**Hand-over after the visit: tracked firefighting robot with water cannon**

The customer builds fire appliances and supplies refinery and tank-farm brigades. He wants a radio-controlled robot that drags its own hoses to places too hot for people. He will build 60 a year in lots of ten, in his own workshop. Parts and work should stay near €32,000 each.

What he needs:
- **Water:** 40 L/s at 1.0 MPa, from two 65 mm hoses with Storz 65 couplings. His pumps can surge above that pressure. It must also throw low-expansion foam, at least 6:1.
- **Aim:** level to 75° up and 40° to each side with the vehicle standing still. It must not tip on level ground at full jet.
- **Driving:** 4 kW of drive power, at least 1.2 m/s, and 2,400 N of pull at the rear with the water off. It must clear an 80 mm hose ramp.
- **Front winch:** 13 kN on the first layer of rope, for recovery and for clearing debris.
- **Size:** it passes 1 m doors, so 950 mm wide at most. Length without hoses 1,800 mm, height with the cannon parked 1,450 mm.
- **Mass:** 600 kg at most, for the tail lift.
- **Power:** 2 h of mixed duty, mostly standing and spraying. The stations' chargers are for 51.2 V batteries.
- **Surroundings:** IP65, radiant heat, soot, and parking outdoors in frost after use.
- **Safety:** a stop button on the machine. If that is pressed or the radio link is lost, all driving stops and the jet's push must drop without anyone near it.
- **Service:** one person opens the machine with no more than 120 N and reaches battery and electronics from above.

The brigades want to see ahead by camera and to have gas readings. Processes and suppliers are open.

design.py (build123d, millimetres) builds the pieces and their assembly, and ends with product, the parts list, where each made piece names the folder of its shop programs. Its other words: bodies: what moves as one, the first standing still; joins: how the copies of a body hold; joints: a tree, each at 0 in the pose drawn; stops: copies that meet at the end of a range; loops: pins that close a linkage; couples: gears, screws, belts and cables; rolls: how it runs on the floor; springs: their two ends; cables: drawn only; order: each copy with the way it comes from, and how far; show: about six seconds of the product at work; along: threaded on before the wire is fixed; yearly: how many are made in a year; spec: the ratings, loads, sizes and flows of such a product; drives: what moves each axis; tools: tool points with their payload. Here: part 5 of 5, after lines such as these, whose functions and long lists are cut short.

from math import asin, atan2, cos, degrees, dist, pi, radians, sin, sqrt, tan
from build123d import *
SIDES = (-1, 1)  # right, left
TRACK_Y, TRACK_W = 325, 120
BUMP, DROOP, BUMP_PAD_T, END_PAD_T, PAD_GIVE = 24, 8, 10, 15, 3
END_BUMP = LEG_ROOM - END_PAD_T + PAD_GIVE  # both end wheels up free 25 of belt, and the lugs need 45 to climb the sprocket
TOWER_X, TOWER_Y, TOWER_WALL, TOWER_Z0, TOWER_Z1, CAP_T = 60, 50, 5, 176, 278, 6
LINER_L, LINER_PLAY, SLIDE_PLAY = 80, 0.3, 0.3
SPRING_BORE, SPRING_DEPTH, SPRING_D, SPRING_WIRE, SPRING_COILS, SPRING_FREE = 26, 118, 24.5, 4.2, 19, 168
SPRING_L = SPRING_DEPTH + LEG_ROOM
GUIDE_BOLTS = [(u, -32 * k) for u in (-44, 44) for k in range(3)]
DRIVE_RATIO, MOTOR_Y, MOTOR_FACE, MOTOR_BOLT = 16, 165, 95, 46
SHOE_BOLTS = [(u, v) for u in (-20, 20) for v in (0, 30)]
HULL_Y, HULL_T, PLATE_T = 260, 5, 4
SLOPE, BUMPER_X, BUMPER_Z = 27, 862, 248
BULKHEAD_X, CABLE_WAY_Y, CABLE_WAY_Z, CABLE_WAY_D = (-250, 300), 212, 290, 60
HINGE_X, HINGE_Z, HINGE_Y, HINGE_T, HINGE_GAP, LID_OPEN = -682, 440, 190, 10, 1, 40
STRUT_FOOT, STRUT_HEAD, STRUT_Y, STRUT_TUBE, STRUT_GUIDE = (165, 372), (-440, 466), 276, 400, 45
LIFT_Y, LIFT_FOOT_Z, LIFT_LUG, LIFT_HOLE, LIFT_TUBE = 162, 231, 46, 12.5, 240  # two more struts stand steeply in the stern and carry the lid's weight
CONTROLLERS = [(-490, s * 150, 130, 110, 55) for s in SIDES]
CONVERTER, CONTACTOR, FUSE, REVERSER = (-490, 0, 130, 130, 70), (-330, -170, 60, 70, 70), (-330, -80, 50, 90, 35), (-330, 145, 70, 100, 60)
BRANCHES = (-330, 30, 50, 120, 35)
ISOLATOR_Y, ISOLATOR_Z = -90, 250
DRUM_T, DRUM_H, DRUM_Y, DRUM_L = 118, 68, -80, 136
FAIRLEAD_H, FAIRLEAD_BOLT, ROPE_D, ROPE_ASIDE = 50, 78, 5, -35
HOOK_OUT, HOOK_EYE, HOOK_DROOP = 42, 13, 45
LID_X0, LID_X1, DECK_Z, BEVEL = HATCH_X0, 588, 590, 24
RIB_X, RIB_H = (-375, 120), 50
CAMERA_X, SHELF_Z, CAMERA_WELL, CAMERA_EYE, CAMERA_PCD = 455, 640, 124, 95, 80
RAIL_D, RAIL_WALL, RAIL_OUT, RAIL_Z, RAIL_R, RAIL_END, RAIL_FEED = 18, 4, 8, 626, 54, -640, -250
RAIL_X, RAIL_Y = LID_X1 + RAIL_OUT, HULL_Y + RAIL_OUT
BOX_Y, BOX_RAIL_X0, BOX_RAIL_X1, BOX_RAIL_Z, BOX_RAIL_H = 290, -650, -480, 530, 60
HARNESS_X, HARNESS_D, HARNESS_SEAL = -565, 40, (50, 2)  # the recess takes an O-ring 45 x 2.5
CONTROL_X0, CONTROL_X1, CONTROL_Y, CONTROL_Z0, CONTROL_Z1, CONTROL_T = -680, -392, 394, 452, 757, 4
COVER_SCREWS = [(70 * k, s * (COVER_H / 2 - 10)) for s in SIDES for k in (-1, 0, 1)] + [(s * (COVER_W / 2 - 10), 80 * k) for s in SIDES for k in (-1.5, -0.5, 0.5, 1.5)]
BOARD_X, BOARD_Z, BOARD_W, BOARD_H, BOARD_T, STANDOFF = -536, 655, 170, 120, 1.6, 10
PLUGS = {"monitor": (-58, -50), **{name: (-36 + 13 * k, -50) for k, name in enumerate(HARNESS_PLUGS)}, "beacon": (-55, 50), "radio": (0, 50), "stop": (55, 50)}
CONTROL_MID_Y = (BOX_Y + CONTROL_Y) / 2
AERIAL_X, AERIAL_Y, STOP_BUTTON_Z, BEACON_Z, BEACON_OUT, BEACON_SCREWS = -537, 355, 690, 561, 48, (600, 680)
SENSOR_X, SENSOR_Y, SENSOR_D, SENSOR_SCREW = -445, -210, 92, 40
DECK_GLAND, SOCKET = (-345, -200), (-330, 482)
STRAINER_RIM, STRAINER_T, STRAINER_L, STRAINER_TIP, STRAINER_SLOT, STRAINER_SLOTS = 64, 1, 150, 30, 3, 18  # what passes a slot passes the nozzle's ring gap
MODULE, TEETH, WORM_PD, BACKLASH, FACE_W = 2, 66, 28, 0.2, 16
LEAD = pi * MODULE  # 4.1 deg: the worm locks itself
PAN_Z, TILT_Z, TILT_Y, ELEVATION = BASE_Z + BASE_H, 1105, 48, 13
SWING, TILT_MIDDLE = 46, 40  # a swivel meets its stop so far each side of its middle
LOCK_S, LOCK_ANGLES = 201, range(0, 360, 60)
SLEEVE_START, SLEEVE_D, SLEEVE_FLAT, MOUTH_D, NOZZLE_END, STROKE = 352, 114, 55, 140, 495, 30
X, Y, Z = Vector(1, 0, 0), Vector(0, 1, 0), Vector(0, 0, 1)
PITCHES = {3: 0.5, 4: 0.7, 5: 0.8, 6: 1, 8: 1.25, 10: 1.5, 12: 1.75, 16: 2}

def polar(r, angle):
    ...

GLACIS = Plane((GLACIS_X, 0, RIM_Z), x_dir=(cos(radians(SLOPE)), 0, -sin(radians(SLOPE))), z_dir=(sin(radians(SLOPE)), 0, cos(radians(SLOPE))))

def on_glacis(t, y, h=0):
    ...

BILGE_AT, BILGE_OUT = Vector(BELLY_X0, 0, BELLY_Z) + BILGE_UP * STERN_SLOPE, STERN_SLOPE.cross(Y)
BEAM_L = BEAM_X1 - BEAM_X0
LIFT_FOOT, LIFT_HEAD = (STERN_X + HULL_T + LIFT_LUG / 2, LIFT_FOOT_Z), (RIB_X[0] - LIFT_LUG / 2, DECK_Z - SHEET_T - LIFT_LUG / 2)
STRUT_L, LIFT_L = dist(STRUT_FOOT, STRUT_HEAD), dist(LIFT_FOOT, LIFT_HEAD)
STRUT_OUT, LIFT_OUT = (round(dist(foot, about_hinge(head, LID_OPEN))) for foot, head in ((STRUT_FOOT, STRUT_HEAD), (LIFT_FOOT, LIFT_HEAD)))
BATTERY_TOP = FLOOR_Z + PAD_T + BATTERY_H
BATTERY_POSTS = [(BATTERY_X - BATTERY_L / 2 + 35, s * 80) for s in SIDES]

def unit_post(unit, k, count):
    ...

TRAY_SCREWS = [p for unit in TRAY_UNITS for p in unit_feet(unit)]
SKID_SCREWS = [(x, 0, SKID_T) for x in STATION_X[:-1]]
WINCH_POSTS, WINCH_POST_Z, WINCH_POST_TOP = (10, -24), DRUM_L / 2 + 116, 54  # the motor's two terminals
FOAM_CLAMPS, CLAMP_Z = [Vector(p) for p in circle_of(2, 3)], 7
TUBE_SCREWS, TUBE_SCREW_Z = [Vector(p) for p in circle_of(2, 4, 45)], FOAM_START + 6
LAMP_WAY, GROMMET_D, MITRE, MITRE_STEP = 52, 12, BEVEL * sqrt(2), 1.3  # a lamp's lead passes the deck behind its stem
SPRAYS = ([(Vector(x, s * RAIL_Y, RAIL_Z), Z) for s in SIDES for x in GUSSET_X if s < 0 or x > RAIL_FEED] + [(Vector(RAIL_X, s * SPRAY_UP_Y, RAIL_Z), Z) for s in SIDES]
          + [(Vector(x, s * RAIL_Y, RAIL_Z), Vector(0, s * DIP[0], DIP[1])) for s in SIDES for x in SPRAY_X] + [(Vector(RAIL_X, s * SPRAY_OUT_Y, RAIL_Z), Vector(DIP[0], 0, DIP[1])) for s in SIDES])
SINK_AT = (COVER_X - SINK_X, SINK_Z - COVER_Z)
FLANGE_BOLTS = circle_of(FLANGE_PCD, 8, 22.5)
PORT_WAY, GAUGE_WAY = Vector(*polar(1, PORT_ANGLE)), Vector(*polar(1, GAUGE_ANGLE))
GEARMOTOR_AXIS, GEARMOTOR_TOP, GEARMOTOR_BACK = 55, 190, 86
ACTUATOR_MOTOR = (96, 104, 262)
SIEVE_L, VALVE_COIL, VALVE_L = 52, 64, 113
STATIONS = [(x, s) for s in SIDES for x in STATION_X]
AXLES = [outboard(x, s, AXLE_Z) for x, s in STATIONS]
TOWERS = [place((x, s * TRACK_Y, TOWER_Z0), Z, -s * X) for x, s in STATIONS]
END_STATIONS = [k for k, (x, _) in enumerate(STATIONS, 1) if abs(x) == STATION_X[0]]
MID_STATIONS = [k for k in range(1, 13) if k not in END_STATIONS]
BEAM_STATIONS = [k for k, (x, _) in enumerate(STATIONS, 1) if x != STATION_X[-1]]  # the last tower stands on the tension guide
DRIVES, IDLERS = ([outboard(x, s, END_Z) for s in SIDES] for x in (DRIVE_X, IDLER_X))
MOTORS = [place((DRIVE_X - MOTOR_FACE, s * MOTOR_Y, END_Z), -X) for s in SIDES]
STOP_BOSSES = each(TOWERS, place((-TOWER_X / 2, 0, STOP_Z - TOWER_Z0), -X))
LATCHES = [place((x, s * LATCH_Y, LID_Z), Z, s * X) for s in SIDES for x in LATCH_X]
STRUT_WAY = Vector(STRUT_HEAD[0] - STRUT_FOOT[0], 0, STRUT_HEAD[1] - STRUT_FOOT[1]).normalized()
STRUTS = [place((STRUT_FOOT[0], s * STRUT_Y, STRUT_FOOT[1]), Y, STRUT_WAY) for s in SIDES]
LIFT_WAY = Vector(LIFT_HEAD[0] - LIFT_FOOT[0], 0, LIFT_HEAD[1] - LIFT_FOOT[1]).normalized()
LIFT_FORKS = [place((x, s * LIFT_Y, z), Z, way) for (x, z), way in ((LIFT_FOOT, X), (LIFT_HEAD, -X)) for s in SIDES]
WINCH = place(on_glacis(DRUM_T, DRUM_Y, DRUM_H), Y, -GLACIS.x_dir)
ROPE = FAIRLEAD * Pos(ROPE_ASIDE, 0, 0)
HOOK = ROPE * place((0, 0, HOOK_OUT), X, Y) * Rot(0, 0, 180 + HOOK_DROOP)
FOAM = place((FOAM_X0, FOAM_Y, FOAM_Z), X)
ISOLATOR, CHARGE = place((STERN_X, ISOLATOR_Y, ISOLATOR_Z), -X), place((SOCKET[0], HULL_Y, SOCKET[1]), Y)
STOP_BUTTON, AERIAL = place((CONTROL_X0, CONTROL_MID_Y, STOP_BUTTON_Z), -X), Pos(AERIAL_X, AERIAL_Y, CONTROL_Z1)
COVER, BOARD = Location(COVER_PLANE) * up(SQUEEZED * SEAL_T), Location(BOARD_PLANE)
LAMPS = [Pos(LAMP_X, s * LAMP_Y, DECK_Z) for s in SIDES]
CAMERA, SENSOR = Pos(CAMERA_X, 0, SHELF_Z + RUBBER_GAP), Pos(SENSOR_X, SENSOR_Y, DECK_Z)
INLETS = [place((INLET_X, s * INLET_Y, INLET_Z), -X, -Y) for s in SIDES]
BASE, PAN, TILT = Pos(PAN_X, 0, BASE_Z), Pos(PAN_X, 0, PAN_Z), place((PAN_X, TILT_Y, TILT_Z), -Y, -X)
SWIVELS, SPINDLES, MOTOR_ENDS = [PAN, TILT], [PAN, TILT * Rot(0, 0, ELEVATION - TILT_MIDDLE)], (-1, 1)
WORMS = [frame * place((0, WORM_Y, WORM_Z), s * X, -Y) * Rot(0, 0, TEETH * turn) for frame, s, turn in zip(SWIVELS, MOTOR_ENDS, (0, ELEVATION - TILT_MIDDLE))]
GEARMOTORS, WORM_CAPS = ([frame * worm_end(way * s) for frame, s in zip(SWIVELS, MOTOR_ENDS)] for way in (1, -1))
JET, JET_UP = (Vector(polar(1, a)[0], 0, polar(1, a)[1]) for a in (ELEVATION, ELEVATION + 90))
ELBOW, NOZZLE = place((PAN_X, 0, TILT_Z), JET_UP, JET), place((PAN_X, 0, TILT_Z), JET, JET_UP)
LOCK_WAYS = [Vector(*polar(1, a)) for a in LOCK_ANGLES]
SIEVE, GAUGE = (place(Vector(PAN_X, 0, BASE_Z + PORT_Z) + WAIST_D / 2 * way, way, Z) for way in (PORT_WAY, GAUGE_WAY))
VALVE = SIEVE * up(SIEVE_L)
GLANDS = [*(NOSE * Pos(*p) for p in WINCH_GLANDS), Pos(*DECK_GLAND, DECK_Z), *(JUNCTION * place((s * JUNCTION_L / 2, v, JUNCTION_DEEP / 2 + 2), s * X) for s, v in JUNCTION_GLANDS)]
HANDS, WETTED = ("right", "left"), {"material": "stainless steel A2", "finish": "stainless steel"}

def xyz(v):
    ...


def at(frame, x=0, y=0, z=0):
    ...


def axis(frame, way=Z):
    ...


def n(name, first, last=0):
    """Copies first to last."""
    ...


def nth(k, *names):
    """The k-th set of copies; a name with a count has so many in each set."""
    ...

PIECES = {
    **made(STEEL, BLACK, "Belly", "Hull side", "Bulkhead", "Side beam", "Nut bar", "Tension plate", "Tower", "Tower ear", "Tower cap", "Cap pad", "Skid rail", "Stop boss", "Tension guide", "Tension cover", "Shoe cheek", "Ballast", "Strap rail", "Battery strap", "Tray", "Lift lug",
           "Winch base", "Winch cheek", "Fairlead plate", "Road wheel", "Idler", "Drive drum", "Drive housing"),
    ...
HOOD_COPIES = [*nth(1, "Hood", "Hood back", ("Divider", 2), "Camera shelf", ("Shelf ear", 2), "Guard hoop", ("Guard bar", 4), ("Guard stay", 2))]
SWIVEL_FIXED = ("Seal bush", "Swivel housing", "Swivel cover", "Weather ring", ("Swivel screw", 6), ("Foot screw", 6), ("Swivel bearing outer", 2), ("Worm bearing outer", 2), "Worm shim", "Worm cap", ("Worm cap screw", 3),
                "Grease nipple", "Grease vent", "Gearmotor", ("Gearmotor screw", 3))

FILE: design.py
SWIVEL_TURNING = ("Spindle", "Spindle circlip", "Spindle key", ("Collar screw", 6), "Worm wheel", ("Swivel bearing inner", 2))
BODIES = {
    "hull": [],
    **{f"leg {k}": nth(k, "Leg", ("Leg circlip", 2), ("Wheel bearing outer", 2)) for k in range(1, 13)},
    **{f"wheel {k}": nth(k, "Axle", ("Road wheel", 2), ("Tyre", 2), ("Wheel bearing inner", 2), "Wheel spacer", "Axle washer", "Axle nut") for k in range(1, 13)},
    **{f"{hand} {body}": nth(k, *names) for k, hand in enumerate(HANDS, 1) for body, names in {
        "idler": ("Idler", ("Idler bearing outer", 2), "Idler circlip"),
        "sprocket": ("Drive shaft", "Drive key", ("Drive bearing inner", 2), "Sprocket", ("Drive drum", 2), ("Drum screw", 6), "End washer", "End screw", "Reducer output"),
        "rotor": ("Drive rotor", "Reducer input"), "strut tube": ("Strut tube",), "strut rod": ("Strut rod",), "lift rod": ("Lift strut rod",), "lift tube": ("Lift strut tube",)}.items()},
    **{f"latch {k}": n("Latch screw", k) for k in range(1, 5)},
    "drum": ["Winch drum-1"],
    "hook": ["Winch hook-1"],
    "lid": [*HOOD_COPIES, *n("Strut pin", 3, 4), *n("Strut clip", 3, 4), *n("Panel nut", 2, 3), *n("Gland", 3, 9), *n("Gland nut", 3, 4), *n("Lift lug", 5, 8), *n("Hinge pin", 5, 6), *n("Hinge clip", 5, 6), *n("Lid lock screw", 1, 2), *n("Lid lock nut", 1, 2), *n("Washer", 5, 8), *nth(1, *SWIVEL_FIXED), *nth(
        1, "Lid shell", "Lid front", "Lid back", "Lid rim", ("Lid rib", 2), ("Lid lug", 2), ("Latch lug", 4), ("Strut pad", 2), ("Gusset", 9), "Spray rail", ("Spray nozzle", len(SPRAYS)), ("Plug", 2), "Rail elbow", ("Lamp", 2), ("Lamp lens", 2), ("Lamp screw", 2), ("Grommet", 2),
        ("Hinge web", 2), "Hood strip", ("Strip screw", 2), ("Lamp stud", 4), ("Box foot", 2), "Sink frame", "Camera gasket", "Beacon gasket", "Pressure sensor",
        "Camera base", ("Fitting screw", 8), "Gas sensor", "Sensor cover", "Console", "Charge socket", ("Box rail", 2), "Harness ring", ("Box screw", 8), "Tool box wall", "Tool box back", "Tool box pad", "Control box wall", "Control box back",
        "Cover gasket", "Control cover", ("Cover screw", len(COVER_SCREWS)), "Heat sink", "Radio", ("Radio screw", 4), ("Standoff", 6), "Control board", ("Board screw", 6), "Aerial", "Aerial nut", "Stop button", "Beacon", "Pedestal",
        "Pedestal front", "Pedestal back", "Header", "Header cap", "Relief cap", "Relief socket", "Relief valve", "Drain", ("Inlet", 2), ("Inlet strainer", 2), ("Inlet gasket", 2), "Seat flange", ("Inlet coupling", 2), "Hose coupling", "Hose", "Hose binding", "Monitor base", ("Flange bolt", 8), "Water ring",
        "Spray strainer", "Spray valve", "Valve coil", "Coil nut", "Junction post", "Junction box", "Junction lid", ("Junction screw", 6), ("Post screw", 2))],
    "camera head": ["Camera head-1"],
    "camera eye": ["Camera eye-1"],
    "riser": ["Riser-1", *n("Water ring", 2, 3), *nth(1, *SWIVEL_TURNING), *nth(2, *SWIVEL_FIXED)],
    "elbow": ["Plug-4", *n("Water ring", 4, 6), *nth(2, *SWIVEL_TURNING), *nth(1, "Elbow", ("Lock screw", len(LOCK_ANGLES)), "Barrel", "Spider", "Stem", "Stem nut", "Baffle", "Baffle bolt", "Sleeve ring", "Actuator", ("Actuator screw", 2))],
    **{f"{name} worm": nth(k, "Worm", ("Worm bearing inner", 2), "Gearmotor output", "Handwheel", "Handwheel screw") for k, name in enumerate(("pan", "tilt"), 1)},
    "sleeve": nth(1, "Sleeve", "Actuator rod", "Rod screw"),
}


def join(how, copy, *others):
    return [[copy, other, how] for other in others]


def side_nuts(k):
    """Those of the tension guide and of the ramp shoe."""
    return nth(k, ("Weld nut", len(GUIDE_BOLTS))) + nth(3 + k, ("Weld nut", len(SHOE_BOLTS)))

def side_joins(k):
    return [*join("weld", f"Hull side-{k}", "Belly-1", "Glacis-1", *n("Bulkhead", 1, 2), *nth(k, "Coaming", "Fender", "Side beam", "Tension plate"), *side_nuts(k)),
            *join("weld", f"Coaming-{k}", "Tail plate-1", "Glacis-1", "Hatch rim-1", *nth(k, "Strut pin", ("Latch boss", 2))),
            *join("weld", f"Side beam-{k}", *nth(k, ("Nut bar", 2), "Tension plate")),
            *join("weld", f"Tension guide-{k}", f"Tower-{6 * k}"),
            *join("weld", f"Fender-{k}", "Glacis-1"),
            *join("weld", f"Idler stub-{k}", f"Tension slide-{k}"),
            *join("weld", f"Hull lug-{k}", "Tail plate-1"),
            *join("weld", f"Lid lug-{k}", "Lid back-1", f"Lid lock nut-{k}"),
            *join("weld", f"Hinge web-{k}", "Lid back-1", "Lid shell-1", "Lid rim-1"),
            *join("weld", f"Divider-{k}", "Hood-1", "Hood back-1", "Camera shelf-1", "Lid shell-1", f"Shelf ear-{k}"),
            *join("weld", f"Guard stay-{k}", f"Divider-{k}", "Guard hoop-1"),
            *join("weld", f"Foam foot-{k}", "Foam barrel-1"),
            *join("weld", "Header-1", f"Inlet-{k}"),
            *join("weld", "Pedestal back-1", f"Inlet-{k}")]


NOSE_NUTS = n("Weld nut", 21, 24) + n("Eye weld nut", 1, 2)
LEG_SPRINGS, LEG_PADS = ({k: f"{name}-{j}" for name, stations in zip(names, (MID_STATIONS, END_STATIONS)) for j, k in enumerate(stations, 1)} for names in (("Spring", "End spring"), ("Bump pad", "End pad")))
LEG_BUMPS = {k: END_BUMP if k in END_STATIONS else BUMP for k in range(1, 13)}
JOINS = [  # the seams of hull, weld nuts, lid, pedestal and control box are welded tight; stainless meets mild steel with 309L filler
    *side_joins(1), *side_joins(2),
    *join("weld", "Belly-1", *nth(1, ("Bulkhead", 2), ("Strap rail", 2), ("Ballast", 2), "Tray", "Tow bar", "Tail plate", "Glacis", ("Lift lug", 4))),
    *join("weld", "Glacis-1", *NOSE_NUTS),
    *join("weld", "Tow bar-1", *n("Hull side", 1, 2), *n("Tow eye", 1, 2)),
    *[weld for lug in n("Lift lug", 5, 8) for weld in join("weld", lug, "Lid rib-1", "Lid shell-1")],
    *join("weld", "Hatch rim-1", "Tail plate-1", "Glacis-1"),
    *[weld for k in range(1, 13) for weld in join("weld", f"Tower-{k}", *nth(k, "Tower cap", "Stop boss"))],
    *[weld for j, k in enumerate(BEAM_STATIONS, 1) for weld in join("weld", f"Tower-{k}", *nth(j, ("Tower ear", 2)))],
    *[[f"Cap pad-{k}", f"Tower cap-{k}", "weld"] for k in range(1, 13)],
    *[[pad, f"Tower cap-{k}", "glue"] for k, pad in LEG_PADS.items()],
    *[[f"Tyre-{k}", f"Road wheel-{k}", "overmould"] for k in range(1, 25)],
    *join("weld", "Winch base-1", "Winch cheek-1", "Fairlead plate-1"),
    *join("weld", "Winch cheek-1", "Fairlead plate-1"),
    *join("weld", "Foam cradle-1", "Fender-2", "Foam shelf-1"),
    *join("weld", "Foam shelf-1", "Fender-2"),
    *join("weld", "Lid shell-1", *n("Strut pin", 3, 4), *nth(1, "Lid front", "Lid back", "Lid rim", ("Lid rib", 2), ("Latch lug", 4), ("Strut pad", 2), "Hood", "Hood back", "Camera shelf", "Guard hoop", ("Box rail", 2), "Pedestal", "Pedestal front", "Pedestal back")),
    *[[gusset, "Lid shell-1", "weld"] for gusset in n("Gusset", 1, 8)],
    *join("weld", "Lid front-1", "Gusset-9"),
    *join("weld", "Spray rail-1", *n("Gusset", 1, 9)),
    *join("weld", "Hood-1", "Hood back-1", *n("Guard bar", 1, 4)),
    *join("weld", "Guard hoop-1", *n("Guard bar", 1, 4)),
    *join("weld", "Pedestal-1", *nth(1, "Pedestal front", "Pedestal back", "Seat flange", "Junction post")),
    *join("weld", "Hood back-1", "Camera shelf-1"),
    *join("weld", "Header-1", "Seat flange-1", "Drain-1", "Header cap-1", "Relief cap-1"),
    *join("weld", "Relief cap-1", "Relief socket-1"),
    *join("weld", "Pedestal back-1", "Drain-1"),
    *join("weld", "Lid back-1", "Lid rim-1"),
    *join("weld", "Lid front-1", "Lid rim-1"),
    *join("weld", "Tool box wall-1", "Tool box back-1"),
    *join("weld", "Control box wall-1", "Control box back-1"),
    *join("glue", "Hatch gasket-1", "Hatch rim-1"),
    *join("glue", "Battery pad-1", "Belly-1"),
    *[[f"Strap pad-{k}", f"Battery strap-{k}", "glue"] for k in (1, 2)],
    *join("glue", "Tool box pad-1", "Tool box wall-1"),
    *join("glue", "Control box back-1", *n("Box foot", 1, 2)),
    *join("glue", "Sink frame-1", "Control cover-1"),
    *join("glue", "Seal bush-1", "Monitor base-1"),  # retaining compound holds and seals each bush, and keeps water from between the two metals
    *join("glue", "Seal bush-2", "Riser-1"),
    *[[f"Lamp lens-{k}", f"Lamp-{k}", "glue"] for k in (1, 2)],  # the lamp is bought with its lens sealed in
    *join("rests", "Console-1", "Lid shell-1"),
    *join("crimp", "Hose-1", "Hose binding-1", "Hose coupling-1"),
    *join("press", "Spider-1", "Barrel-1"),
    *[[f"Swivel bearing outer-{2 * k - 1}", f"Swivel cover-{k}", "press"] for k in (1, 2)],
]


def joint(name, kind, on, moves, origin, way, **more):
    return {"name": name, "type": kind, "on": on, "moves": moves, "at": xyz(origin), "axis": xyz(way), **more}


# The relief valve holds a surge to 11.5 bar, which is 2070 N, with or without power, but only while no more than 30 L/s must pass it; how high the pumps surge isn't known. The controller keeps a degree short of the stops.
# From the water's pressure, the hull's lean and the tracks' current it works out what margin is left, and limits the tracks' pull to suit. As the margin runs out, it cuts the drive and opens the jet to fog,
# which takes 0.6 s and about halves the recoil. A lost radio link, a reset and the stop button open it to fog too.
PAN_RANGE, TILT_RANGE, LATCH_TURNS = [-SWING, SWING], [TILT_MIDDLE + s * SWING - ELEVATION for s in SIDES], 12
JOINTS = [
    *[joint(f"leg {k}", "slide", "hull", f"leg {k}", frame.position, Z, range=[-DROOP, LEG_BUMPS[k]]) for k, frame in enumerate(AXLES, 1)],
    *[joint(f"wheel {k}", "hinge", f"leg {k}", f"wheel {k}", frame.position, Y) for k, frame in enumerate(AXLES, 1)],
    *[j for hand, drive, idler, motor, strut, fork in zip(HANDS, DRIVES, IDLERS, MOTORS, STRUTS, LIFT_FORKS) for j in (
        joint(f"{hand} track", "hinge", "hull", f"{hand} sprocket", drive.position, Y),
        joint(f"{hand} rotor", "hinge", "hull", f"{hand} rotor", motor.position, X),
        joint(f"{hand} idler", "hinge", "hull", f"{hand} idler", idler.position, Y),
        joint(f"{hand} strut swing", "hinge", "hull", f"{hand} strut tube", strut.position, Y),
        joint(f"{hand} strut stroke", "slide", f"{hand} strut tube", f"{hand} strut rod", strut.position, STRUT_WAY),
        joint(f"{hand} lift swing", "hinge", "hull", f"{hand} lift rod", fork.position, Y),
        joint(f"{hand} lift stroke", "slide", f"{hand} lift rod", f"{hand} lift tube", fork.position, LIFT_WAY))],
    *[joint(f"latch {k}", "screw", "hull", f"latch {k}", frame.position, Z, pitch=PITCHES[10], range=[0, 360 * LATCH_TURNS], comes_out=True) for k, frame in enumerate(LATCHES, 1)],
    joint("lid", "hinge", "hull", "lid", (HINGE_X, 0, HINGE_Z), -Y, range=[0, LID_OPEN], after={f"latch {k}": 360 * LATCH_TURNS for k in range(1, 5)}),
    joint("winch", "hinge", "hull", "drum", WINCH.position, Y),
    joint("hook", "ball", "hull", "hook", HOOK.position, Y, slack=True),  # it swings in the rope's eye
    joint("camera pan", "hinge", "lid", "camera head", CAMERA.position, Z, range=[-170, 170]),
    joint("camera tilt", "hinge", "camera head", "camera eye", at(CAMERA, 8, 0, CAMERA_EYE), -Y, range=[-20, 90]),
    joint("pan", "hinge", "lid", "riser", PAN.position, Z, range=PAN_RANGE),
    joint("tilt", "hinge", "riser", "elbow", TILT.position, -Y, range=TILT_RANGE),
    joint("pan worm", "hinge", "lid", "pan worm", WORMS[0].position, axis(WORMS[0])),
    joint("tilt worm", "hinge", "riser", "tilt worm", WORMS[1].position, axis(WORMS[1])),
    joint("spray pattern", "slide", "elbow", "sleeve", at(NOZZLE, z=SLEEVE_START), JET, range=[-STROKE, 0]),
]

COUPLES = [
    *[c for k, hand in enumerate(HANDS, 1) for c in (
        {"follows": f"{hand} rotor", "drive": f"{hand} track", "ratio": DRIVE_RATIO, "between": nth(k, "Reducer input", "Reducer output"), "unit": True},
        {"follows": f"{hand} idler", "drive": f"{hand} track", "between": nth(k, "Idler", "Sprocket"), "belt": f"Track-{k}"},
        *({"follows": f"wheel {w}", "drive": f"{hand} track", "between": [f"Tyre-{2 * w}", f"Sprocket-{k}"], "belt": f"Track-{k}"} for w in range(6 * k - 5, 6 * k + 1)))],
    {"follows": "pan worm", "drive": "pan", "ratio": -TEETH, "between": nth(1, "Worm", "Worm wheel")},
    {"follows": "tilt worm", "drive": "tilt", "ratio": TEETH, "between": nth(2, "Worm", "Worm wheel")},
]


# ---------------------------------------------------------------- order of assembly
def put(copies, way, travel, **more):
    return {"put": copies.split(", ") if isinstance(copies, str) else copies, "from": xyz(way), "travel": travel, **more}


def lead_in(copies, *moves, **more):
    """The moves are those that would take it out again."""
    return {"put": copies.split(", ") if isinstance(copies, str) else copies, "path": [xyz(move) for move in moves], **more}


def group(name, first, *steps):
    return {"group": name, "steps": [{"put": first if isinstance(first, list) else [first]}, *steps]}


def built(name, way, travel, first, *steps):
    """A group that is built aside and then put in."""
    return [group(name, first, *steps), put(f"@{name}", way, travel)]


def both_sides(name, travel, count=1, first=0):
    return [put(n(name, first + (k - 1) * count + 1, first + k * count), s * Y, travel) for k, s in enumerate(SIDES, 1)]


def bearing(name, k):
    return nth(k, f"{name} bearing outer", f"{name} bearing inner")


def tower_welds(k):
    return [put(f"Tower cap-{k}", Z, 20), put(f"Cap pad-{k}", Z, 20), put(f"Stop boss-{k}", axis(STOP_BOSSES[k - 1]), 15)]


def tower_steps(j, k):
    """Welded, then milled for its liner, then screwed on."""
    out, ears = STATIONS[k - 1][1] * Y, nth(j, ("Tower ear", 2))
    return [*built(f"tower {k}", out, 80, f"Tower-{k}", put(ears, -out, 15), *tower_welds(k)), put(nth(j, ("Tower screw", 4)), out, 70)]


def station_steps(k):
    out = STATIONS[k - 1][1] * Y
    wheel = lambda j, way: built(f"road wheel {j}", way, 60, f"Road wheel-{j}", put(f"Tyre-{j}", way, 40))  # the tyre is vulcanised on in its mould
    return [put(LEG_PADS[k], -Z, TOWER_Z1 - TOWER_Z0 + 5), put(f"Liner-{k}", -Z, LINER_L + 5),
            *built(f"station {k}", -Z, 160, f"Leg-{k}", put(f"Leg circlip-{2 * k - 1}", -out, 20), put(f"Leg circlip-{2 * k}", out, 20), put(bearing("Wheel", 2 * k - 1), -out, 20), put(f"Wheel spacer-{k}", out, 35),
                   put(bearing("Wheel", 2 * k), out, 20), *wheel(2 * k - 1, -out), put(f"Axle-{k}", -out, 110), *wheel(2 * k, out), put(f"Axle washer-{k}", out, 30), put(f"Axle nut-{k}", out, 30), put(LEG_SPRINGS[k], Z, SPRING_DEPTH + 5)),
            lead_in(f"Stop screw-{k}", 21 * axis(TOWERS[k - 1], -X), 100 * out)]


def tensioner_steps(k):
    out = SIDES[k - 1] * Y
    return [*built(f"tension bolt {k}", -X, 50, f"Tension bolt-{k}", put(f"Tension nut-{k}", X, 60)),
            *built(f"tension guide {k}", -Z, 60, f"Tension guide-{k}", put(f"Tower-{6 * k}", out, 20), *tower_welds(6 * k)),
            *built(f"tension slide {k}", -X, 150, f"Tension slide-{k}", put(f"Idler stub-{k}", out, 20)),
            put(nth(k, ("Guide screw", len(GUIDE_BOLTS))), out, 70), put(f"Tension cover-{k}", out, 20), put(nth(k, ("Tension cover screw", 2)), out, 15),
            *built(f"idler {k}", out, 100, f"Idler-{k}", put(bearing("Idler", 2 * k - 1), out, 80), put(f"Idler spacer-{k}", out, 65), put(bearing("Idler", 2 * k), out, 50), put(f"Idler circlip-{k}", out, 35)),
            put(f"Axle nut-{12 + k}", out, 35)]


def drive_steps(k):
    out = SIDES[k - 1] * Y
    return [put(f"Ramp shoe-{k}", out, 130), put(f"Shoe cheek-{k}", out, 20), put(nth(k, ("Shoe bolt", 4)), out, 140),
            group(f"drive unit {k}", nth(k, "Reducer case", "Reducer output", "Reducer input"), put(nth(k, "Drive motor", "Drive rotor"), -X, 50), put(nth(k, ("Motor screw", 4)), -X, 30)),
            lead_in(f"@drive unit {k}", -25 * out, -290 * GLACIS.x_dir, 200 * Z, turn={"at": xyz(DRIVES[k - 1].position), "axis": [0, 1, 0], "angle": SLOPE}),
            *built(f"final drive {k}", out, 100, f"Drive housing-{k}", put(f"Hull ring-{k}", -out, 45),
                   *built(f"drive shaft {k}", -out, 120, f"Drive shaft-{k}", put(bearing("Drive", 2 * k - 1), out, 75), put(bearing("Drive", 2 * k), -out, 80), put(f"Drive key-{k}", axis(DRIVES[k - 1], X), 10)),
                   put(f"Drive circlip-{k}", -out, 60), put(f"Shaft seal-{k}", out, 55)),
            *[put(nth(j, "Bonded seal ring", "Bonded seal lip"), out, 10) for j in range(6 * k - 5, 6 * k + 1)],
            put(nth(k, ("Housing screw", 6)), out, 30), put(f"Drive drum-{2 * k - 1}", out, 70), put(f"Sprocket-{k}", out, 30), put(f"Drive drum-{2 * k}", out, 20), put(nth(k, ("Drum screw", 6)), out, 80),
            put(f"End washer-{k}", out, 45), put(f"End screw-{k}", out, 60)]


def swivel_steps(k):
    """Built onto the casting that it turns, from the flange back to the fixed face."""
    back, motor = -axis(SWIVELS[k - 1]), axis(WORMS[k - 1])
    return [*built(f"spindle {k}", back, 20, f"Spindle-{k}", put(f"Water ring-{2 * k}", back, 15), put(f"Water ring-{2 * k + 1}", -back, 15)),
            put(nth(k, ("Collar screw", 6)), back, 25), *built(f"swivel cover {k}", back, 95, f"Swivel cover-{k}", put(f"Weather ring-{k}", -back, 10), put(bearing("Swivel", 2 * k - 1), back, 20)),
            put(f"Spindle key-{k}", axis(SPINDLES[k - 1], X), 10), put(f"Worm wheel-{k}", back, 75), put(f"Swivel housing-{k}", back, 85), put(nth(k, ("Swivel screw", 6)), back, 75),
            put(bearing("Swivel", 2 * k), back, 40), put(f"Spindle circlip-{k}", back, 30),
            put(f"Worm-{k}", motor, 135, lead=round(LEAD, 4), at=xyz(WORMS[k - 1].position)), put(bearing("Worm", 2 * k - 1), motor, 60), put(bearing("Worm", 2 * k), -motor, 25),
            put(f"Grease vent-{k}", axis(SWIVELS[k - 1], -Y), 12), put(f"Worm shim-{k}", -motor, 15), put(f"Worm cap-{k}", -motor, 15), put(nth(k, ("Worm cap screw", 3), "Grease nipple"), -motor, 20), put(nth(k, "Gearmotor", "Gearmotor output"), motor, 50), put(nth(k, ("Gearmotor screw", 3)), motor, 100),
            put(f"Handwheel-{k}", motor, 30), put(f"Handwheel screw-{k}", axis(WORMS[k - 1], X), 12)]


def pin_steps(k, s, *moves, **more):
    return [lead_in(f"Hinge pin-{k}", -30 * s * Y, *moves, **more), lead_in(f"Hinge clip-{k}", 20 * Z, 20 * s * Y, *moves, **more)]


def copies_in(steps):
    return [copy for step in steps for copy in (copies_in(step["steps"]) if "group" in step else step["put"]) if copy[0] != "@"]


HULL_STEPS = [
    {"put": ["Belly-1"]}, put(nth(1, ("Bulkhead", 2), ("Strap rail", 2), ("Ballast", 2), "Tray"), Z, 230), put(n("Lift lug", 1, 4), X, 20),
    *[step for k, s in enumerate(SIDES, 1) for step in built(f"hull side {k}", s * Y, 20, f"Hull side-{k}", put(side_nuts(k), -s * Y, 12))],
    put(n("Coaming", 1, 2), Z, 20), put("Tail plate-1", -X, 60), *built("glacis", GLACIS.z_dir, 60, "Glacis-1", put(NOSE_NUTS, -GLACIS.z_dir, 15)),
    *both_sides("Fender", 130), put("Hatch rim-1", Z, 20),
    *[step for k, s in enumerate(SIDES, 1) for step in built(f"side beam {k}", s * Y, 50, f"Side beam-{k}", put(nth(k, ("Nut bar", 2)), X, BEAM_L + 5))],
    put(n("Tension plate", 1, 2), -X, 20), put(["Tow bar-1", *n("Hull lug", 1, 2)], -X, 60), put(n("Tow eye", 1, 2), -X, 60), *both_sides("Latch boss", 20, 2),
    *both_sides("Strut pin", 20), put("Foam shelf-1", Y, 20), put("Foam cradle-1", Z, 20), lead_in(n("Bulkhead grommet", 1, 4), 20 * X, -40 * Z), put("Plug-3", BILGE_OUT, 15),
    *[step for j, k in enumerate(BEAM_STATIONS, 1) for step in tower_steps(j, k)], *both_sides("Skid rail", 80), *[lead_in(nth(k, ("Skid screw", len(SKID_SCREWS))), 15 * Z, 80 * s * Y) for k, s in enumerate(SIDES, 1)]]
NOSE_STEPS = [
    put(nth(1, ("Eye bolt", 2), ("Gland", 2), "Port gasket"), GLACIS.z_dir, 30), put("Port cover-1", GLACIS.z_dir, 10), put(n("Port screw", 1, 2), GLACIS.z_dir, 15), lead_in(n("Gland nut", 1, 2), -20 * GLACIS.z_dir, -150 * X, 100 * Z),
    put(n("Eye bolt", 3, 4), Z, 25), put(n("Eye nut", 1, 2), -Z, 20),
    *built("winch", GLACIS.z_dir, 30, "Winch base-1", put("Winch cheek-1", GLACIS.z_dir, 20), put("Fairlead plate-1", GLACIS.z_dir, 100), put("Fairlead-1", GLACIS.x_dir, 20), put(n("Fairlead screw", 1, 2), GLACIS.x_dir, 65),
           put(n("Lock nut", 1, 2), -GLACIS.x_dir, 20), put(nth(1, "Winch", "Winch drum"), GLACIS.z_dir, 120), put(n("Winch screw", 1, 4), -GLACIS.z_dir, 25)),
    *[lead_in([f"{name}-{k}", f"{name}-{2 + k}"], 31 * GLACIS.z_dir, 50 * s * Y, 150 * Z) for name in ("Washer", "Cradle bolt") for k, s in enumerate(SIDES, 1)], put("Winch hook-1", GLACIS.z_dir, 60)]
POWER_STEPS = [
    put(nth(1, ("Motor controller", 2), "Converter", "Main contactor", "Main fuse", "Winch controller", "Branch fuses"), Z, 290), put(n("Tray screw", 1, len(TRAY_SCREWS)), Z, 90), put("Isolator-1", -X, 60), lead_in("Panel nut-1", 85 * X, 250 * Z),
    put("Battery pad-1", Z, 320), put("Battery-1", Z, 320), put(n("Strap pad", 1, 2), Z, 100), put(n("Battery strap", 1, 2), Z, 300), put(n("Strap screw", 1, 4), Z, 25)]
LID_STEPS = [
    put(n("Lid rib", 1, 2), -Z, 160), put(n("Lift lug", 5, 8), -Z, 160), put("Lid back-1", -X, 20), put(n("Hinge web", 1, 2), -Z, 160), put("Lid front-1", X, 40), put(n("Lid lug", 1, 2), -X, 20), *both_sides("Lid lock nut", 20), *both_sides("Latch lug", 20, 2), *both_sides("Strut pin", 20, first=2), put(n("Strut pad", 1, 2), -Z, 70), *both_sides("Box rail", 20),
    *built("header", Z, 40, "Pedestal-1", put("Pedestal front-1", X, 20),
           *built("manifold", -Z, 110, "Header-1", put(nth(1, ("Inlet", 2), "Drain"), -X, 20), put("Header cap-1", -Y, 20), put("Relief cap-1", Y, 20), put("Relief socket-1", Y, 20)),
           put("Pedestal back-1", -X, 30), put("Seat flange-1", Z, 20)),
    put("Junction post-1", Z, 20),  # it would stand in the way while the flange is milled
    put("Lid rim-1", -Z, 20), put(n("Gusset", 1, 9), Z, 20),
    *built("hood", Z, 250, "Hood-1", put("Hood back-1", -X, 20), put(n("Divider", 1, 2), X, 160), put("Camera shelf-1", X, 160), put(n("Shelf ear", 1, 2), X, 30), put(n("Guard stay", 1, 2), X, 20), put("Guard hoop-1", X, 20), put(n("Guard bar", 1, 4), X, 20)),
    put("Spray rail-1", Z, 250), put("Hood strip-1", Z, 20), put(n("Strip screw", 1, 2), Z, 15),
    *[put(f"Spray nozzle-{k}", way, 10) for k, (_, way) in enumerate(SPRAYS, 1)], put(nth(1, ("Plug", 2), "Rail elbow"), -X, 15),
    lead_in(n("Grommet", 1, 2), 110 * Z, 200 * X), *[put(nth(k, "Lamp", "Lamp lens"), X, 220, turn={"at": xyz(at(lamp, 17, 0, 87)), "axis": [0, 1, 0], "angle": 90}) for k, lamp in enumerate(LAMPS, 1)], put(n("Lamp screw", 1, 2), -Z, 20),
    *[put([f"Lamp stud-{k}", f"Lamp stud-{k + 2}"], s * Y, 55) for k, s in enumerate(SIDES, 1)], lead_in("Camera gasket-1", 10 * X, 190 * Z),
    lead_in(nth(1, "Camera base", "Camera head", "Camera eye"), 10 * X, 190 * Z), put("Gas sensor-1, Gland-3", Z, 15), put(n("Gland nut", 3, 4), -Z, 20), put("Sensor cover-1", Z, 80), put(n("Fitting screw", 1, 6), -Z, 20),
    *both_sides("Lid lock screw", 30),
    put("Charge socket-1", Y, 30), put("Panel nut-2", -Y, 25), put("Relief valve-1", Y, 30), put(n("Inlet strainer", 1, 2), -X, STRAINER_L + 35), put(n("Inlet gasket", 1, 2), -X, 35), put(n("Inlet coupling", 1, 2), -X, 30),
    *[step for k, s in enumerate(SIDES, 1) for step in (put(nth(k, "Lift strut tube", "Lift strut rod"), -LIFT_WAY, 220), *pin_steps(4 + k, s))]]
LID_LIFTED = {copy: xyz((LIFT_OUT - LIFT_L) * LIFT_WAY) for copy in ["Lid shell-1", *copies_in(LID_STEPS)] if "strut rod" not in copy}
BOX_STEPS = [
    *built("tool box", -Y, 20, "Tool box back-1", put("Tool box wall-1", -Y, 120), put("Tool box pad-1", X, 10)), put(n("Box screw", 1, 4), -Y, 20), put("Harness ring-1", Y, 10),
    *built("control box", Y, 20, "Control box back-1", put("Control box wall-1", Y, 110), put(n("Box foot", 1, 2), -Z, 10)), lead_in(n("Box screw", 5, 8), 20 * Y, 20 * X, 120 * Y),
    put("Aerial-1", Z, 20), lead_in("Aerial nut-1", -60 * Z, 80 * Y), put("Beacon gasket-1", X, 10), put("Beacon-1", X, 20), lead_in(n("Fitting screw", 7, 8), -60 * X, 80 * Y), put("Stop button-1", -X, 55), put("Panel nut-3", X, 50),
    put(n("Standoff", 1, 6), Y, 10), put("Control board-1", Y, 110), put(n("Board screw", 1, 6), Y, 10), put("Cover gasket-1", Y, 10),
    *built("cover", Y, 40, "Control cover-1", put("Heat sink-1", Y, 10), put("Sink frame-1", Y, 20), put("Radio-1", -Y, 10), put(n("Radio screw", 1, 4), -Y, 15)), put(n("Cover screw", 1, len(COVER_SCREWS)), Y, 15)]
MONITOR_STEPS = [
    *built("junction box", -Y, 20, "Junction box-1", put(n("Gland", 4, 7), X, 15), put(n("Gland", 8, 9), -X, 15), put("Junction lid-1", -Y, 10), put(n("Junction screw", 1, 6), -Y, 15)), put(n("Post screw", 1, 2), Y, 15),
    *built("monitor", Z, 240, "Riser-1", put("Seal bush-2", -Y, 25), *swivel_steps(1), *built("tilt head", -Y, 30, "Elbow-1", put("Plug-4", JET_UP, 15), *swivel_steps(2)), put(nth(2, ("Foot screw", 6)), Y, 30),
           *built("monitor base", -Z, 30, "Monitor base-1", put("Seal bush-1", Z, 25), put("Water ring-1", -Z, 15)), put(nth(1, ("Foot screw", 6)), -Z, 26)),
    *[lead_in([f"Flange bolt-{k}" for k, (x, _) in enumerate(FLANGE_BOLTS, 1) if s * x > 0], 30.5 * Z, 250 * s * X) for s in SIDES], put("Pressure sensor-1", GAUGE_WAY, 15), put("Spray strainer-1", PORT_WAY, 20), put("Spray valve-1", PORT_WAY, 20), put("Valve coil-1", Z, 60), put("Coil nut-1", Z, 15),
    *built("nozzle", JET, 55, "Barrel-1", put("Sleeve ring-1", JET, 60), put("Sleeve-1", -JET, 320), put("Water ring-6", -JET, 15),
           *built("stem", -JET, 280, "Stem-1", put("Spider-1", -JET, 40), put("Stem nut-1", -JET, 22)), put("Baffle-1", JET, 20), put("Baffle bolt-1", JET, 45),
           put(nth(1, "Actuator", "Actuator rod"), JET_UP, 30), put([*n("Actuator screw", 1, 2), "Rod screw-1"], JET_UP, 30)),
    *[put(f"Lock screw-{k}", axis(NOZZLE, way), 20) for k, way in enumerate(LOCK_WAYS, 1)]]
ORDER = [
    *HULL_STEPS, *NOSE_STEPS,
    *tensioner_steps(1), *tensioner_steps(2), *[step for k in range(1, 13) for step in station_steps(k)], *drive_steps(1), *drive_steps(2),
    *[{"put": [f"Track-{k}"], "in_place": "wound"} for k in (1, 2)],  # a track is endless: it is laid over its wheels with the sprocket off and the idler forward
    *POWER_STEPS, put("Hatch gasket-1", Z, 10),
    group("lid", "Lid shell-1", *LID_STEPS), lead_in("@lid", 8 * Z, 320 * LIFT_WAY),
    # the lid hangs from a hoist at its open stop while the struts are pinned on, at their full length and so without force; the order has it shut
    *[step for k, s in enumerate(SIDES, 1) for step in pin_steps(2 + k, s, 70 * X, 220 * Z, 250 * s * Y, aside=LID_LIFTED)],
    *[step for k, s in enumerate(SIDES, 1) for step in (*pin_steps(k, s), put(nth(k, "Strut tube", "Strut rod"), s * Y, 20), put([f"Strut clip-{k}", f"Strut clip-{k + 2}"], Z, 15))],
    put(n("Washer", 5, 8), Z, 10), put(n("Latch screw", 1, 4), Z, 30), *BOX_STEPS, *MONITOR_STEPS,
    *built("foam barrel", Z, 30, "Foam barrel-1", put(n("Foam foot", 1, 2), -Z, 20), put("Foam collar-1", -X, 40), *[put(f"Foam tube screw-{k}", axis(FOAM, way), 15) for k, way in enumerate(TUBE_SCREWS, 1)],
           *[put(f"Foam clamp screw-{k}", axis(FOAM, way), 12) for k, way in enumerate(FOAM_CLAMPS, 1)]), put(n("Foam screw", 1, 2), Y, 20),
    *built("hose", -X, 20, "Hose coupling-1", put("Hose binding-1", -X, 60), put("Hose-1", -X, 65)), put("Console-1", Z, 250)]

# ---------------------------------------------------------------- cables
RED_WIRE, BLACK_WIRE, GREY_WIRE, BRAID = "#c0281e rubber", "black rubber", "#808080 rubber", "stainless steel"


def cable(d, finish, *way, bend=0):
    """way: a body's name, then the corners that are fixed on it, and so on; every corner is rounded."""
    points, body = [], None
    for item in way:
        if isinstance(item, str):
            body = item
        else:
            points.append((body, Vector(item)))
    through = [[points[0][0], points[0][1], (points[1][1] - points[0][1]).normalized()]]
    for k, (body, corner) in enumerate(points[1:-1], 1):
        before, after = corner - points[k - 1][1], points[k + 1][1] - corner
        room = min(before.length * (0.95 if k == 1 else 0.49), after.length * (0.95 if k == len(points) - 2 else 0.49))
        cut = min((bend or 4 * d) * tan(radians(before.get_angle(after) / 2)), room)
        through += [[body, corner - cut * before.normalized(), before.normalized()], [body, corner + cut * after.normalized(), after.normalized()]]
    through.append([points[-1][0], points[-1][1], (points[-1][1] - points[-2][1]).normalized()])
    return {"d": d, "finish": finish, "through": [[body, xyz(point), xyz(heading)] for body, point, heading in through]}


def stud_of(unit, k, count, z):
    """From a terminal stud straight up to z."""
    x, y, top = unit_post(unit, k, count)
    return [(x, y, top + 10), (x, y, z)]


def link(d, finish, start, end):
    return cable(d, finish, "hull", *start, *end[::-1])


def battery_post(k, z):
    return [(*BATTERY_POSTS[k], BATTERY_TOP + 22), (*BATTERY_POSTS[k], z)]


def plug(name):
    """Into the board's plug, from above it."""
    return [at(BOARD, *PLUGS[name], STANDOFF + BOARD_T + h) for h in (42, 9)]


def to_board(name):
    """From inside the lid, through the box rail, to the board."""
    u, v = polar(HARNESS_D / 2 - 6, 36 * list(PLUGS).index(name))
    return ["lid", *((HARNESS_X + u, y, BOX_RAIL_Z + v) for y in (HULL_Y - 60, plug(name)[0].Y)), *plug(name)]


def over_hinge(k):
    """A loose run along the lid's hinge."""
    return [(HINGE_X + 100 + 8 * k, -110, HINGE_Z - 70), (HINGE_X + 100 + 8 * k, -40, HINGE_Z - 70), "lid", (HINGE_X + 100 + 8 * k, 130, HINGE_Z + 50)]


def forward_run(s, k):
    """Beside the battery, through both bulkheads."""
    u, v = polar(15, 90 * k)
    return [(x, s * (CABLE_WAY_Y + u), CABLE_WAY_Z + v) for x in (BULKHEAD_X[0] - 40, BULKHEAD_X[1] + 40)]


def through_gland(k, inside=40, outside=60):
    return [at(GLANDS[k - 1], z=-inside), at(GLANDS[k - 1], z=outside)]


def from_gland(k, out=60):
    return ["lid", at(GLANDS[k - 1], z=-8), at(GLANDS[k - 1], z=out)]


WINCH_LEADS = [[(725, 135, 530)], [(820, 245, 470), (805, 100, 460)]]  # the second loops round the motor
UNDER_RIBS, PAST_STRUTS = DECK_Z - RIB_H - 20, HARNESS_X + 25
CABLES = [
    link(12, RED_WIRE, battery_post(0, 420), stud_of(FUSE, 1, 2, 420)),
    link(12, RED_WIRE, stud_of(FUSE, 0, 2, ISOLATOR_Z), [at(ISOLATOR, 7, 0, -55)]),
    link(12, RED_WIRE, stud_of(CONTACTOR, 2, 3, 300), [at(ISOLATOR, -7, 0, -55), at(ISOLATOR, -7, 0, -130), (-480, -110, 300)]),
    *[link(8, RED_WIRE, stud_of(CONTACTOR, 0, 3, z), stud_of(controller, 0, 5, z)) for controller, z in zip(CONTROLLERS, (280, 345))],
    *[link(8, BLACK_WIRE, battery_post(1, z), stud_of(controller, 1, 5, z)) for controller, z in zip(CONTROLLERS, (425, 412))],
    link(8, RED_WIRE, stud_of(CONTACTOR, 2, 3, 320), stud_of(BRANCHES, 0, 8, 320)),
    link(7, RED_WIRE, stud_of(BRANCHES, 1, 8, 300), stud_of(CONVERTER, 0, 4, 300)),
    link(7, BLACK_WIRE, stud_of(CONTROLLERS[0], 1, 5, 275), stud_of(CONVERTER, 1, 4, 275)),
    *[link(7, finish, stud_of(CONVERTER, 2 + k, 4, 275), stud_of(BRANCHES, 3 + k, 8, 275)) for k, finish in enumerate((RED_WIRE, BLACK_WIRE))],
    link(8, RED_WIRE, stud_of(CONTROLLERS[1], 0, 5, 265), stud_of(BRANCHES, 6, 8, 265)),
    link(8, RED_WIRE, stud_of(BRANCHES, 7, 8, 262), stud_of(REVERSER, 2, 5, 262)),
    link(8, BLACK_WIRE, stud_of(CONTROLLERS[1], 1, 5, 285), stud_of(REVERSER, 1, 5, 285)),
    *[cable(d, finish, "hull", *stud_of(controller, post, 5, forward_run(s, k)[0][2]), *forward_run(s, k), at(motor, 0, 0, 260) + dz * Z, at(motor, 0, 0, 205) + dz * Z)
      for s, controller, motor in zip(SIDES, CONTROLLERS, MOTORS) for d, finish, post, k, dz in ((12, "#e07020 rubber", 2, 0, -8), (7, GREY_WIRE, 3, 1, 10))],
    *[cable(8, BLACK_WIRE, "hull", *stud_of(REVERSER, 3 + k, 5, forward_run(1, 2 + k)[0][2]), *forward_run(1, 2 + k), *through_gland(1 + k, 60, 105), *WINCH_LEADS[k], at(WINCH, x, WINCH_POST_TOP - 3, WINCH_POST_Z))
      for k, x in enumerate(WINCH_POSTS)],
    *[cable(6, GREY_WIRE, "hull", *start, *over_hinge(k), *to_board(name)) for k, (name, start) in enumerate((
        ("supply", stud_of(BRANCHES, 5, 8, 345)), ("contactor", stud_of(CONTACTOR, 1, 3, 370)), ("winch", stud_of(REVERSER, 0, 5, 360)),
        ("drive right", stud_of(CONTROLLERS[0], 4, 5, 330)), ("drive left", stud_of(CONTROLLERS[1], 4, 5, 330))))],
    *[cable(5, finish, "hull", *start, *over_hinge(5 + k), "lid", at(CHARGE, 8 * k - 4, 0, -100), at(CHARGE, 8 * k - 4, 0, -24))
      for k, (finish, start) in enumerate(((RED_WIRE, stud_of(BRANCHES, 2, 8, 385)), (BLACK_WIRE, stud_of(CONTROLLERS[0], 1, 5, 370))))],
    *[cable(6, BLACK_WIRE, "lid", at(lamp, -24, 0, 110), at(lamp, -LAMP_WAY, 0, 110), at(lamp, -LAMP_WAY, 0, UNDER_RIBS - DECK_Z), (PAST_STRUTS, 115, UNDER_RIBS), *to_board(f"lamp {hand}")) for hand, lamp in zip(HANDS, LAMPS)],
    cable(7, BLACK_WIRE, "lid", CAMERA.position, (CAMERA_X, 0, UNDER_RIBS), (PAST_STRUTS, 100, UNDER_RIBS), *to_board("camera")),
    cable(3, BLACK_WIRE, "lid", at(CAMERA, -7), (CAMERA_X - 7, 0, UNDER_RIBS + 8), (PAST_STRUTS, 90, UNDER_RIBS + 8), *((HARNESS_X, y, BOX_RAIL_Z) for y in (HULL_Y - 80, CONTROL_MID_Y + 10)),
          at(COVER, SINK_AT[0] + 30, SINK_AT[1] - 40, -50), at(COVER, SINK_AT[0] + 30, SINK_AT[1] - 40, -26)),  # video
    cable(6, GREY_WIRE, "lid", at(SENSOR, z=-10), (SENSOR_X, SENSOR_Y, UNDER_RIBS), *to_board("sensor")),
    cable(5, GREY_WIRE, "lid", at(STOP_BUTTON, z=-47), at(STOP_BUTTON, z=-65), *plug("stop")),
    cable(5, GREY_WIRE, "lid", (CONTROL_X1, CONTROL_MID_Y, sum(BEACON_SCREWS) / 2), (CONTROL_X1 - 50, CONTROL_MID_Y, sum(BEACON_SCREWS) / 2), *plug("beacon")),
    cable(5, GREY_WIRE, "lid", at(COVER, *SINK_AT, -26), at(COVER, *SINK_AT, -50), *plug("radio")),
    cable(3, BLACK_WIRE, "lid", at(AERIAL, z=-14), at(AERIAL, z=-30), at(COVER, SINK_AT[0], SINK_AT[1] + 100, -15), at(COVER, SINK_AT[0], SINK_AT[1] + 60, -15)),
    cable(9, BRAID, *from_gland(7, 70), (DECK_GLAND[0] + 40, DECK_GLAND[1] + 20, DECK_Z + 130), *through_gland(3, DECK_Z - UNDER_RIBS, 75)[::-1], *to_board("monitor"), bend=30),
    cable(8, BRAID, *from_gland(4, 70), at(VALVE, 95, 0, VALVE_COIL + 105), at(VALVE, 68, 0, VALVE_COIL + 80), at(VALVE, 68, 0, VALVE_COIL + 36), bend=45),
    cable(8, BRAID, *from_gland(9, 155), at(GEARMOTORS[0], 80, 45, 110), at(GEARMOTORS[0], 80, 45, GEARMOTOR_AXIS), at(GEARMOTORS[0], 32, 45, GEARMOTOR_AXIS), bend=55),
    cable(8, BRAID, *from_gland(8, 60), at(GAUGE, z=95), at(GAUGE, z=50)),
    cable(8, BRAID, *from_gland(6, 65), (-330, -180, 740), (-610, -180, 730), (-570, -150, 880), "riser", at(GEARMOTORS[1], 0, -110, GEARMOTOR_AXIS), at(GEARMOTORS[1], 0, -32, GEARMOTOR_AXIS), bend=70),

    cable(8, BRAID, *from_gland(5, 80), (-320, -195, 750), (-500, -205, 755), "elbow", at(NOZZLE, 20, 205, 80), at(NOZZLE, ACTUATOR_MOTOR[0], 140, ACTUATOR_MOTOR[2]), at(NOZZLE, *ACTUATOR_MOTOR), bend=70),
    cable(14, BRAID, "lid", at(VALVE, z=VALVE_L), at(VALVE, z=VALVE_L + 60), (RAIL_FEED - 17, RAIL_Y, RAIL_Z + 90), (RAIL_FEED - 17, RAIL_Y, RAIL_Z + 30), bend=45),
    cable(ROPE_D, "steel", "hull", on_glacis(DRUM_T, DRUM_Y + ROPE_ASIDE, DRUM_H - 42), *(at(ROPE, u, 0, w) for u, w in ((-3, -16), (-3, 10), (-22, HOOK_OUT))), "hook", HOOK.position),
    cable(ROPE_D, "steel", "hull", *(at(ROPE, u, 0, w) for u, w in ((3, -6), (3, 10), (22, HOOK_OUT))), "hook", HOOK.position),  # the rope ends in a swaged eye, through the hook
]

product = {
    "name": "Tracked firefighting robot with water monitor",
    "yearly": 60,
    "pieces": PIECES,
    "bodies": BODIES,
    "joins": JOINS,
    "joints": JOINTS,
    "stops": [*[{"joint": f"leg {k}", "at": end, "between": [f"Leg-{k}", stop]} for k in range(1, 13) for end, stop in ((LEG_BUMPS[k], LEG_PADS[k]), (-DROOP, f"Stop screw-{k}"))],
              {"joint": "lid", "at": LID_OPEN, "between": ["Lid lug-1", "Tail plate-1"]},
              *[{"joint": name, "at": end, "between": nth(k, "Worm wheel", "Swivel cover")} for k, (name, ends) in enumerate((("pan", PAN_RANGE), ("tilt", TILT_RANGE)), 1) for end in ends]],
    "loops": [{"between": [f"{hand} {body}", "lid"], "at": [x, s * y, z], "axis": [0, 1, 0]} for hand, s in zip(HANDS, SIDES) for body, (x, z), y in (("strut rod", STRUT_HEAD, STRUT_Y), ("lift tube", LIFT_HEAD, LIFT_Y))],
    "couples": COUPLES,
    "springs": [{"copy": LEG_SPRINGS[k], "from": [f"leg {k}", [x, s * TRACK_Y, TOWER_Z1 - SPRING_L]], "to": ["hull", [x, s * TRACK_Y, TOWER_Z1]]} for k, (x, s) in enumerate(STATIONS, 1)],
    "drives": [*[{"joint": f"{hand} track", "by": nth(k, "Drive motor", "Drive rotor"), "rated": 117, "peak": 235, "speed": 1125, "brake": True} for k, hand in enumerate(HANDS, 1)],
               *[{"joint": name, "by": nth(k, "Gearmotor", "Gearmotor output"), "rated": 105, "peak": 145, "speed": 9} for k, name in enumerate(("pan", "tilt"), 1)],
               {"joint": "spray pattern", "by": nth(1, "Actuator", "Actuator rod"), "rated": 500, "peak": 700, "speed": 50, "brake": True},
               {"joint": "winch", "by": nth(1, "Winch", "Winch drum"), "rated": 330, "peak": 400, "speed": 90, "brake": True},
               {"joint": "camera pan", "by": nth(1, "Camera base", "Camera head"), "rated": 0.5, "peak": 1, "speed": 60},
               {"joint": "camera tilt", "by": nth(1, "Camera head", "Camera eye"), "rated": 0.3, "peak": 0.6, "speed": 40}],
    "tools": [{"on": "Sleeve-1", "at": xyz(at(NOZZLE, z=NOZZLE_END)), "payload_kg": 4}],
    "rolls": {"along": [1, 0, 0], "wheels": [[f"wheel {k}", f"Tyre-{2 * k}"] for k in (1, 6, 7, 12)], "driven_by": "wheel 1"},
    # 51.2 V: battery, 100 Ah and 200 A > fuse 150 A > isolator > main contactor > two motor controllers, 65 A each and 120 A peak in the phases. The hull is no conductor.
    #   Each track motor has its controller: three phases in a 12 cable, brake and encoder in a 7 cable. The brakes close without current.
    #   Winch: main contactor > fuse 50 A > its own controller, which starts it softly and limits it to 40 A > two 8 cables; it runs on 26 A.
    #   Between isolator and contactor a branch leads to the fuse block: 20 A for the converter, 25 A for the charging socket.
    # 24 V: converter, 25 A > the block's 15 A fuse > control board (13 A with all on; 3.3 V for its logic). Each circuit that leaves the board has a fuse of its own there, 0.5 to 4 A.
    #   Pan and tilt motors and the nozzle's actuator, 2.5 A and 3.5 A peak: a bridge each on the board. Their encoders and the pressure sensor are on RS-485, which the board biases. Spray valve, 0.3 A: a switch on the board.
    #   These five share the monitor cable as far as the junction box, and have a braided cable each from there. The inclinometer is on the board.
    #   Lamps, 1.1 A each, beacon, the contactor's coil and the winch controller's two inputs: a switch, a plug and a cable each. Camera, 0.8 A, and gas sensor: RS-485; the video has its own cable to the radio.
    #   Radio: serial line. Motor controllers: CAN. Half a second without radio stops tracks, winch, pan and tilt, and opens the jet to fog.
    #   RS-485 and CAN have a TVS array at each of their five plugs. Plugs of one kind have one pin-out; supply, monitor, winch, contactor, radio and stop button each have a kind of their own.
    #   The stop button's first contact feeds the contactor's coil, the controllers' enable and inputs and the relay of the bridges, so it cuts every drive; its second tells the board.
    #   It also feeds the fog relay, which the controller must hold on. Dropped, that relay puts the nozzle's actuator on a fuse of its own and runs it to fog, where its limit switch stops it.
    "cables": CABLES,
    "order": ORDER,
    "show": [{"move": {"right track": 540, "left track": 540}, "seconds": 1.5},
             {"move": {"pan": 45, "tilt": 45, "camera pan": 45, "camera tilt": 30}, "seconds": 1.5},
             {"move": {"pan": -45, "tilt": 10, "spray pattern": -STROKE, "camera pan": -45, "camera tilt": 10}, "seconds": 2},
             {"move": {"pan": 0, "tilt": 0, "spray pattern": 0, "camera pan": 0, "camera tilt": 0, "winch": 360}, "seconds": 1.5}],
    "spec": {"grams": 590000,
             "size": [None, 840, 1285], "volts": 51.2, "watts": 5000, "ip": 65, "run_hours": 2,
             "flows": [{"of": "water", "bar": 10, "in": xyz(at(INLETS[0], z=40)), "out": xyz(at(NOZZLE, 42, 0, NOZZLE_END - 15)), "bore": 3}],  # the slots of the inlets' strainers are the narrowest place; the water is shut off at the fire engine
             "loads": [{"on": "Barrel-1", "newtons": 1800, "way": xyz(-JET)},  # recoil at 40 L/s
                       {"on": "Tow bar-1", "newtons": 2400, "way": [-1, 0, 0]},
                       {"on": "Tow eye-1", "newtons": 13000, "way": [-1, 0, 0]},  # the stern anchored while the winch clears debris
                       {"on": "Winch drum-1", "newtons": 13000, "way": xyz(GLACIS.x_dir)},
                       {"on": "Idler-1", "newtons": 6500, "way": [1, 0, 0]},  # both runs of the track at the drive's peak
                       {"in": "Header-1", "bar": 10}]},
}
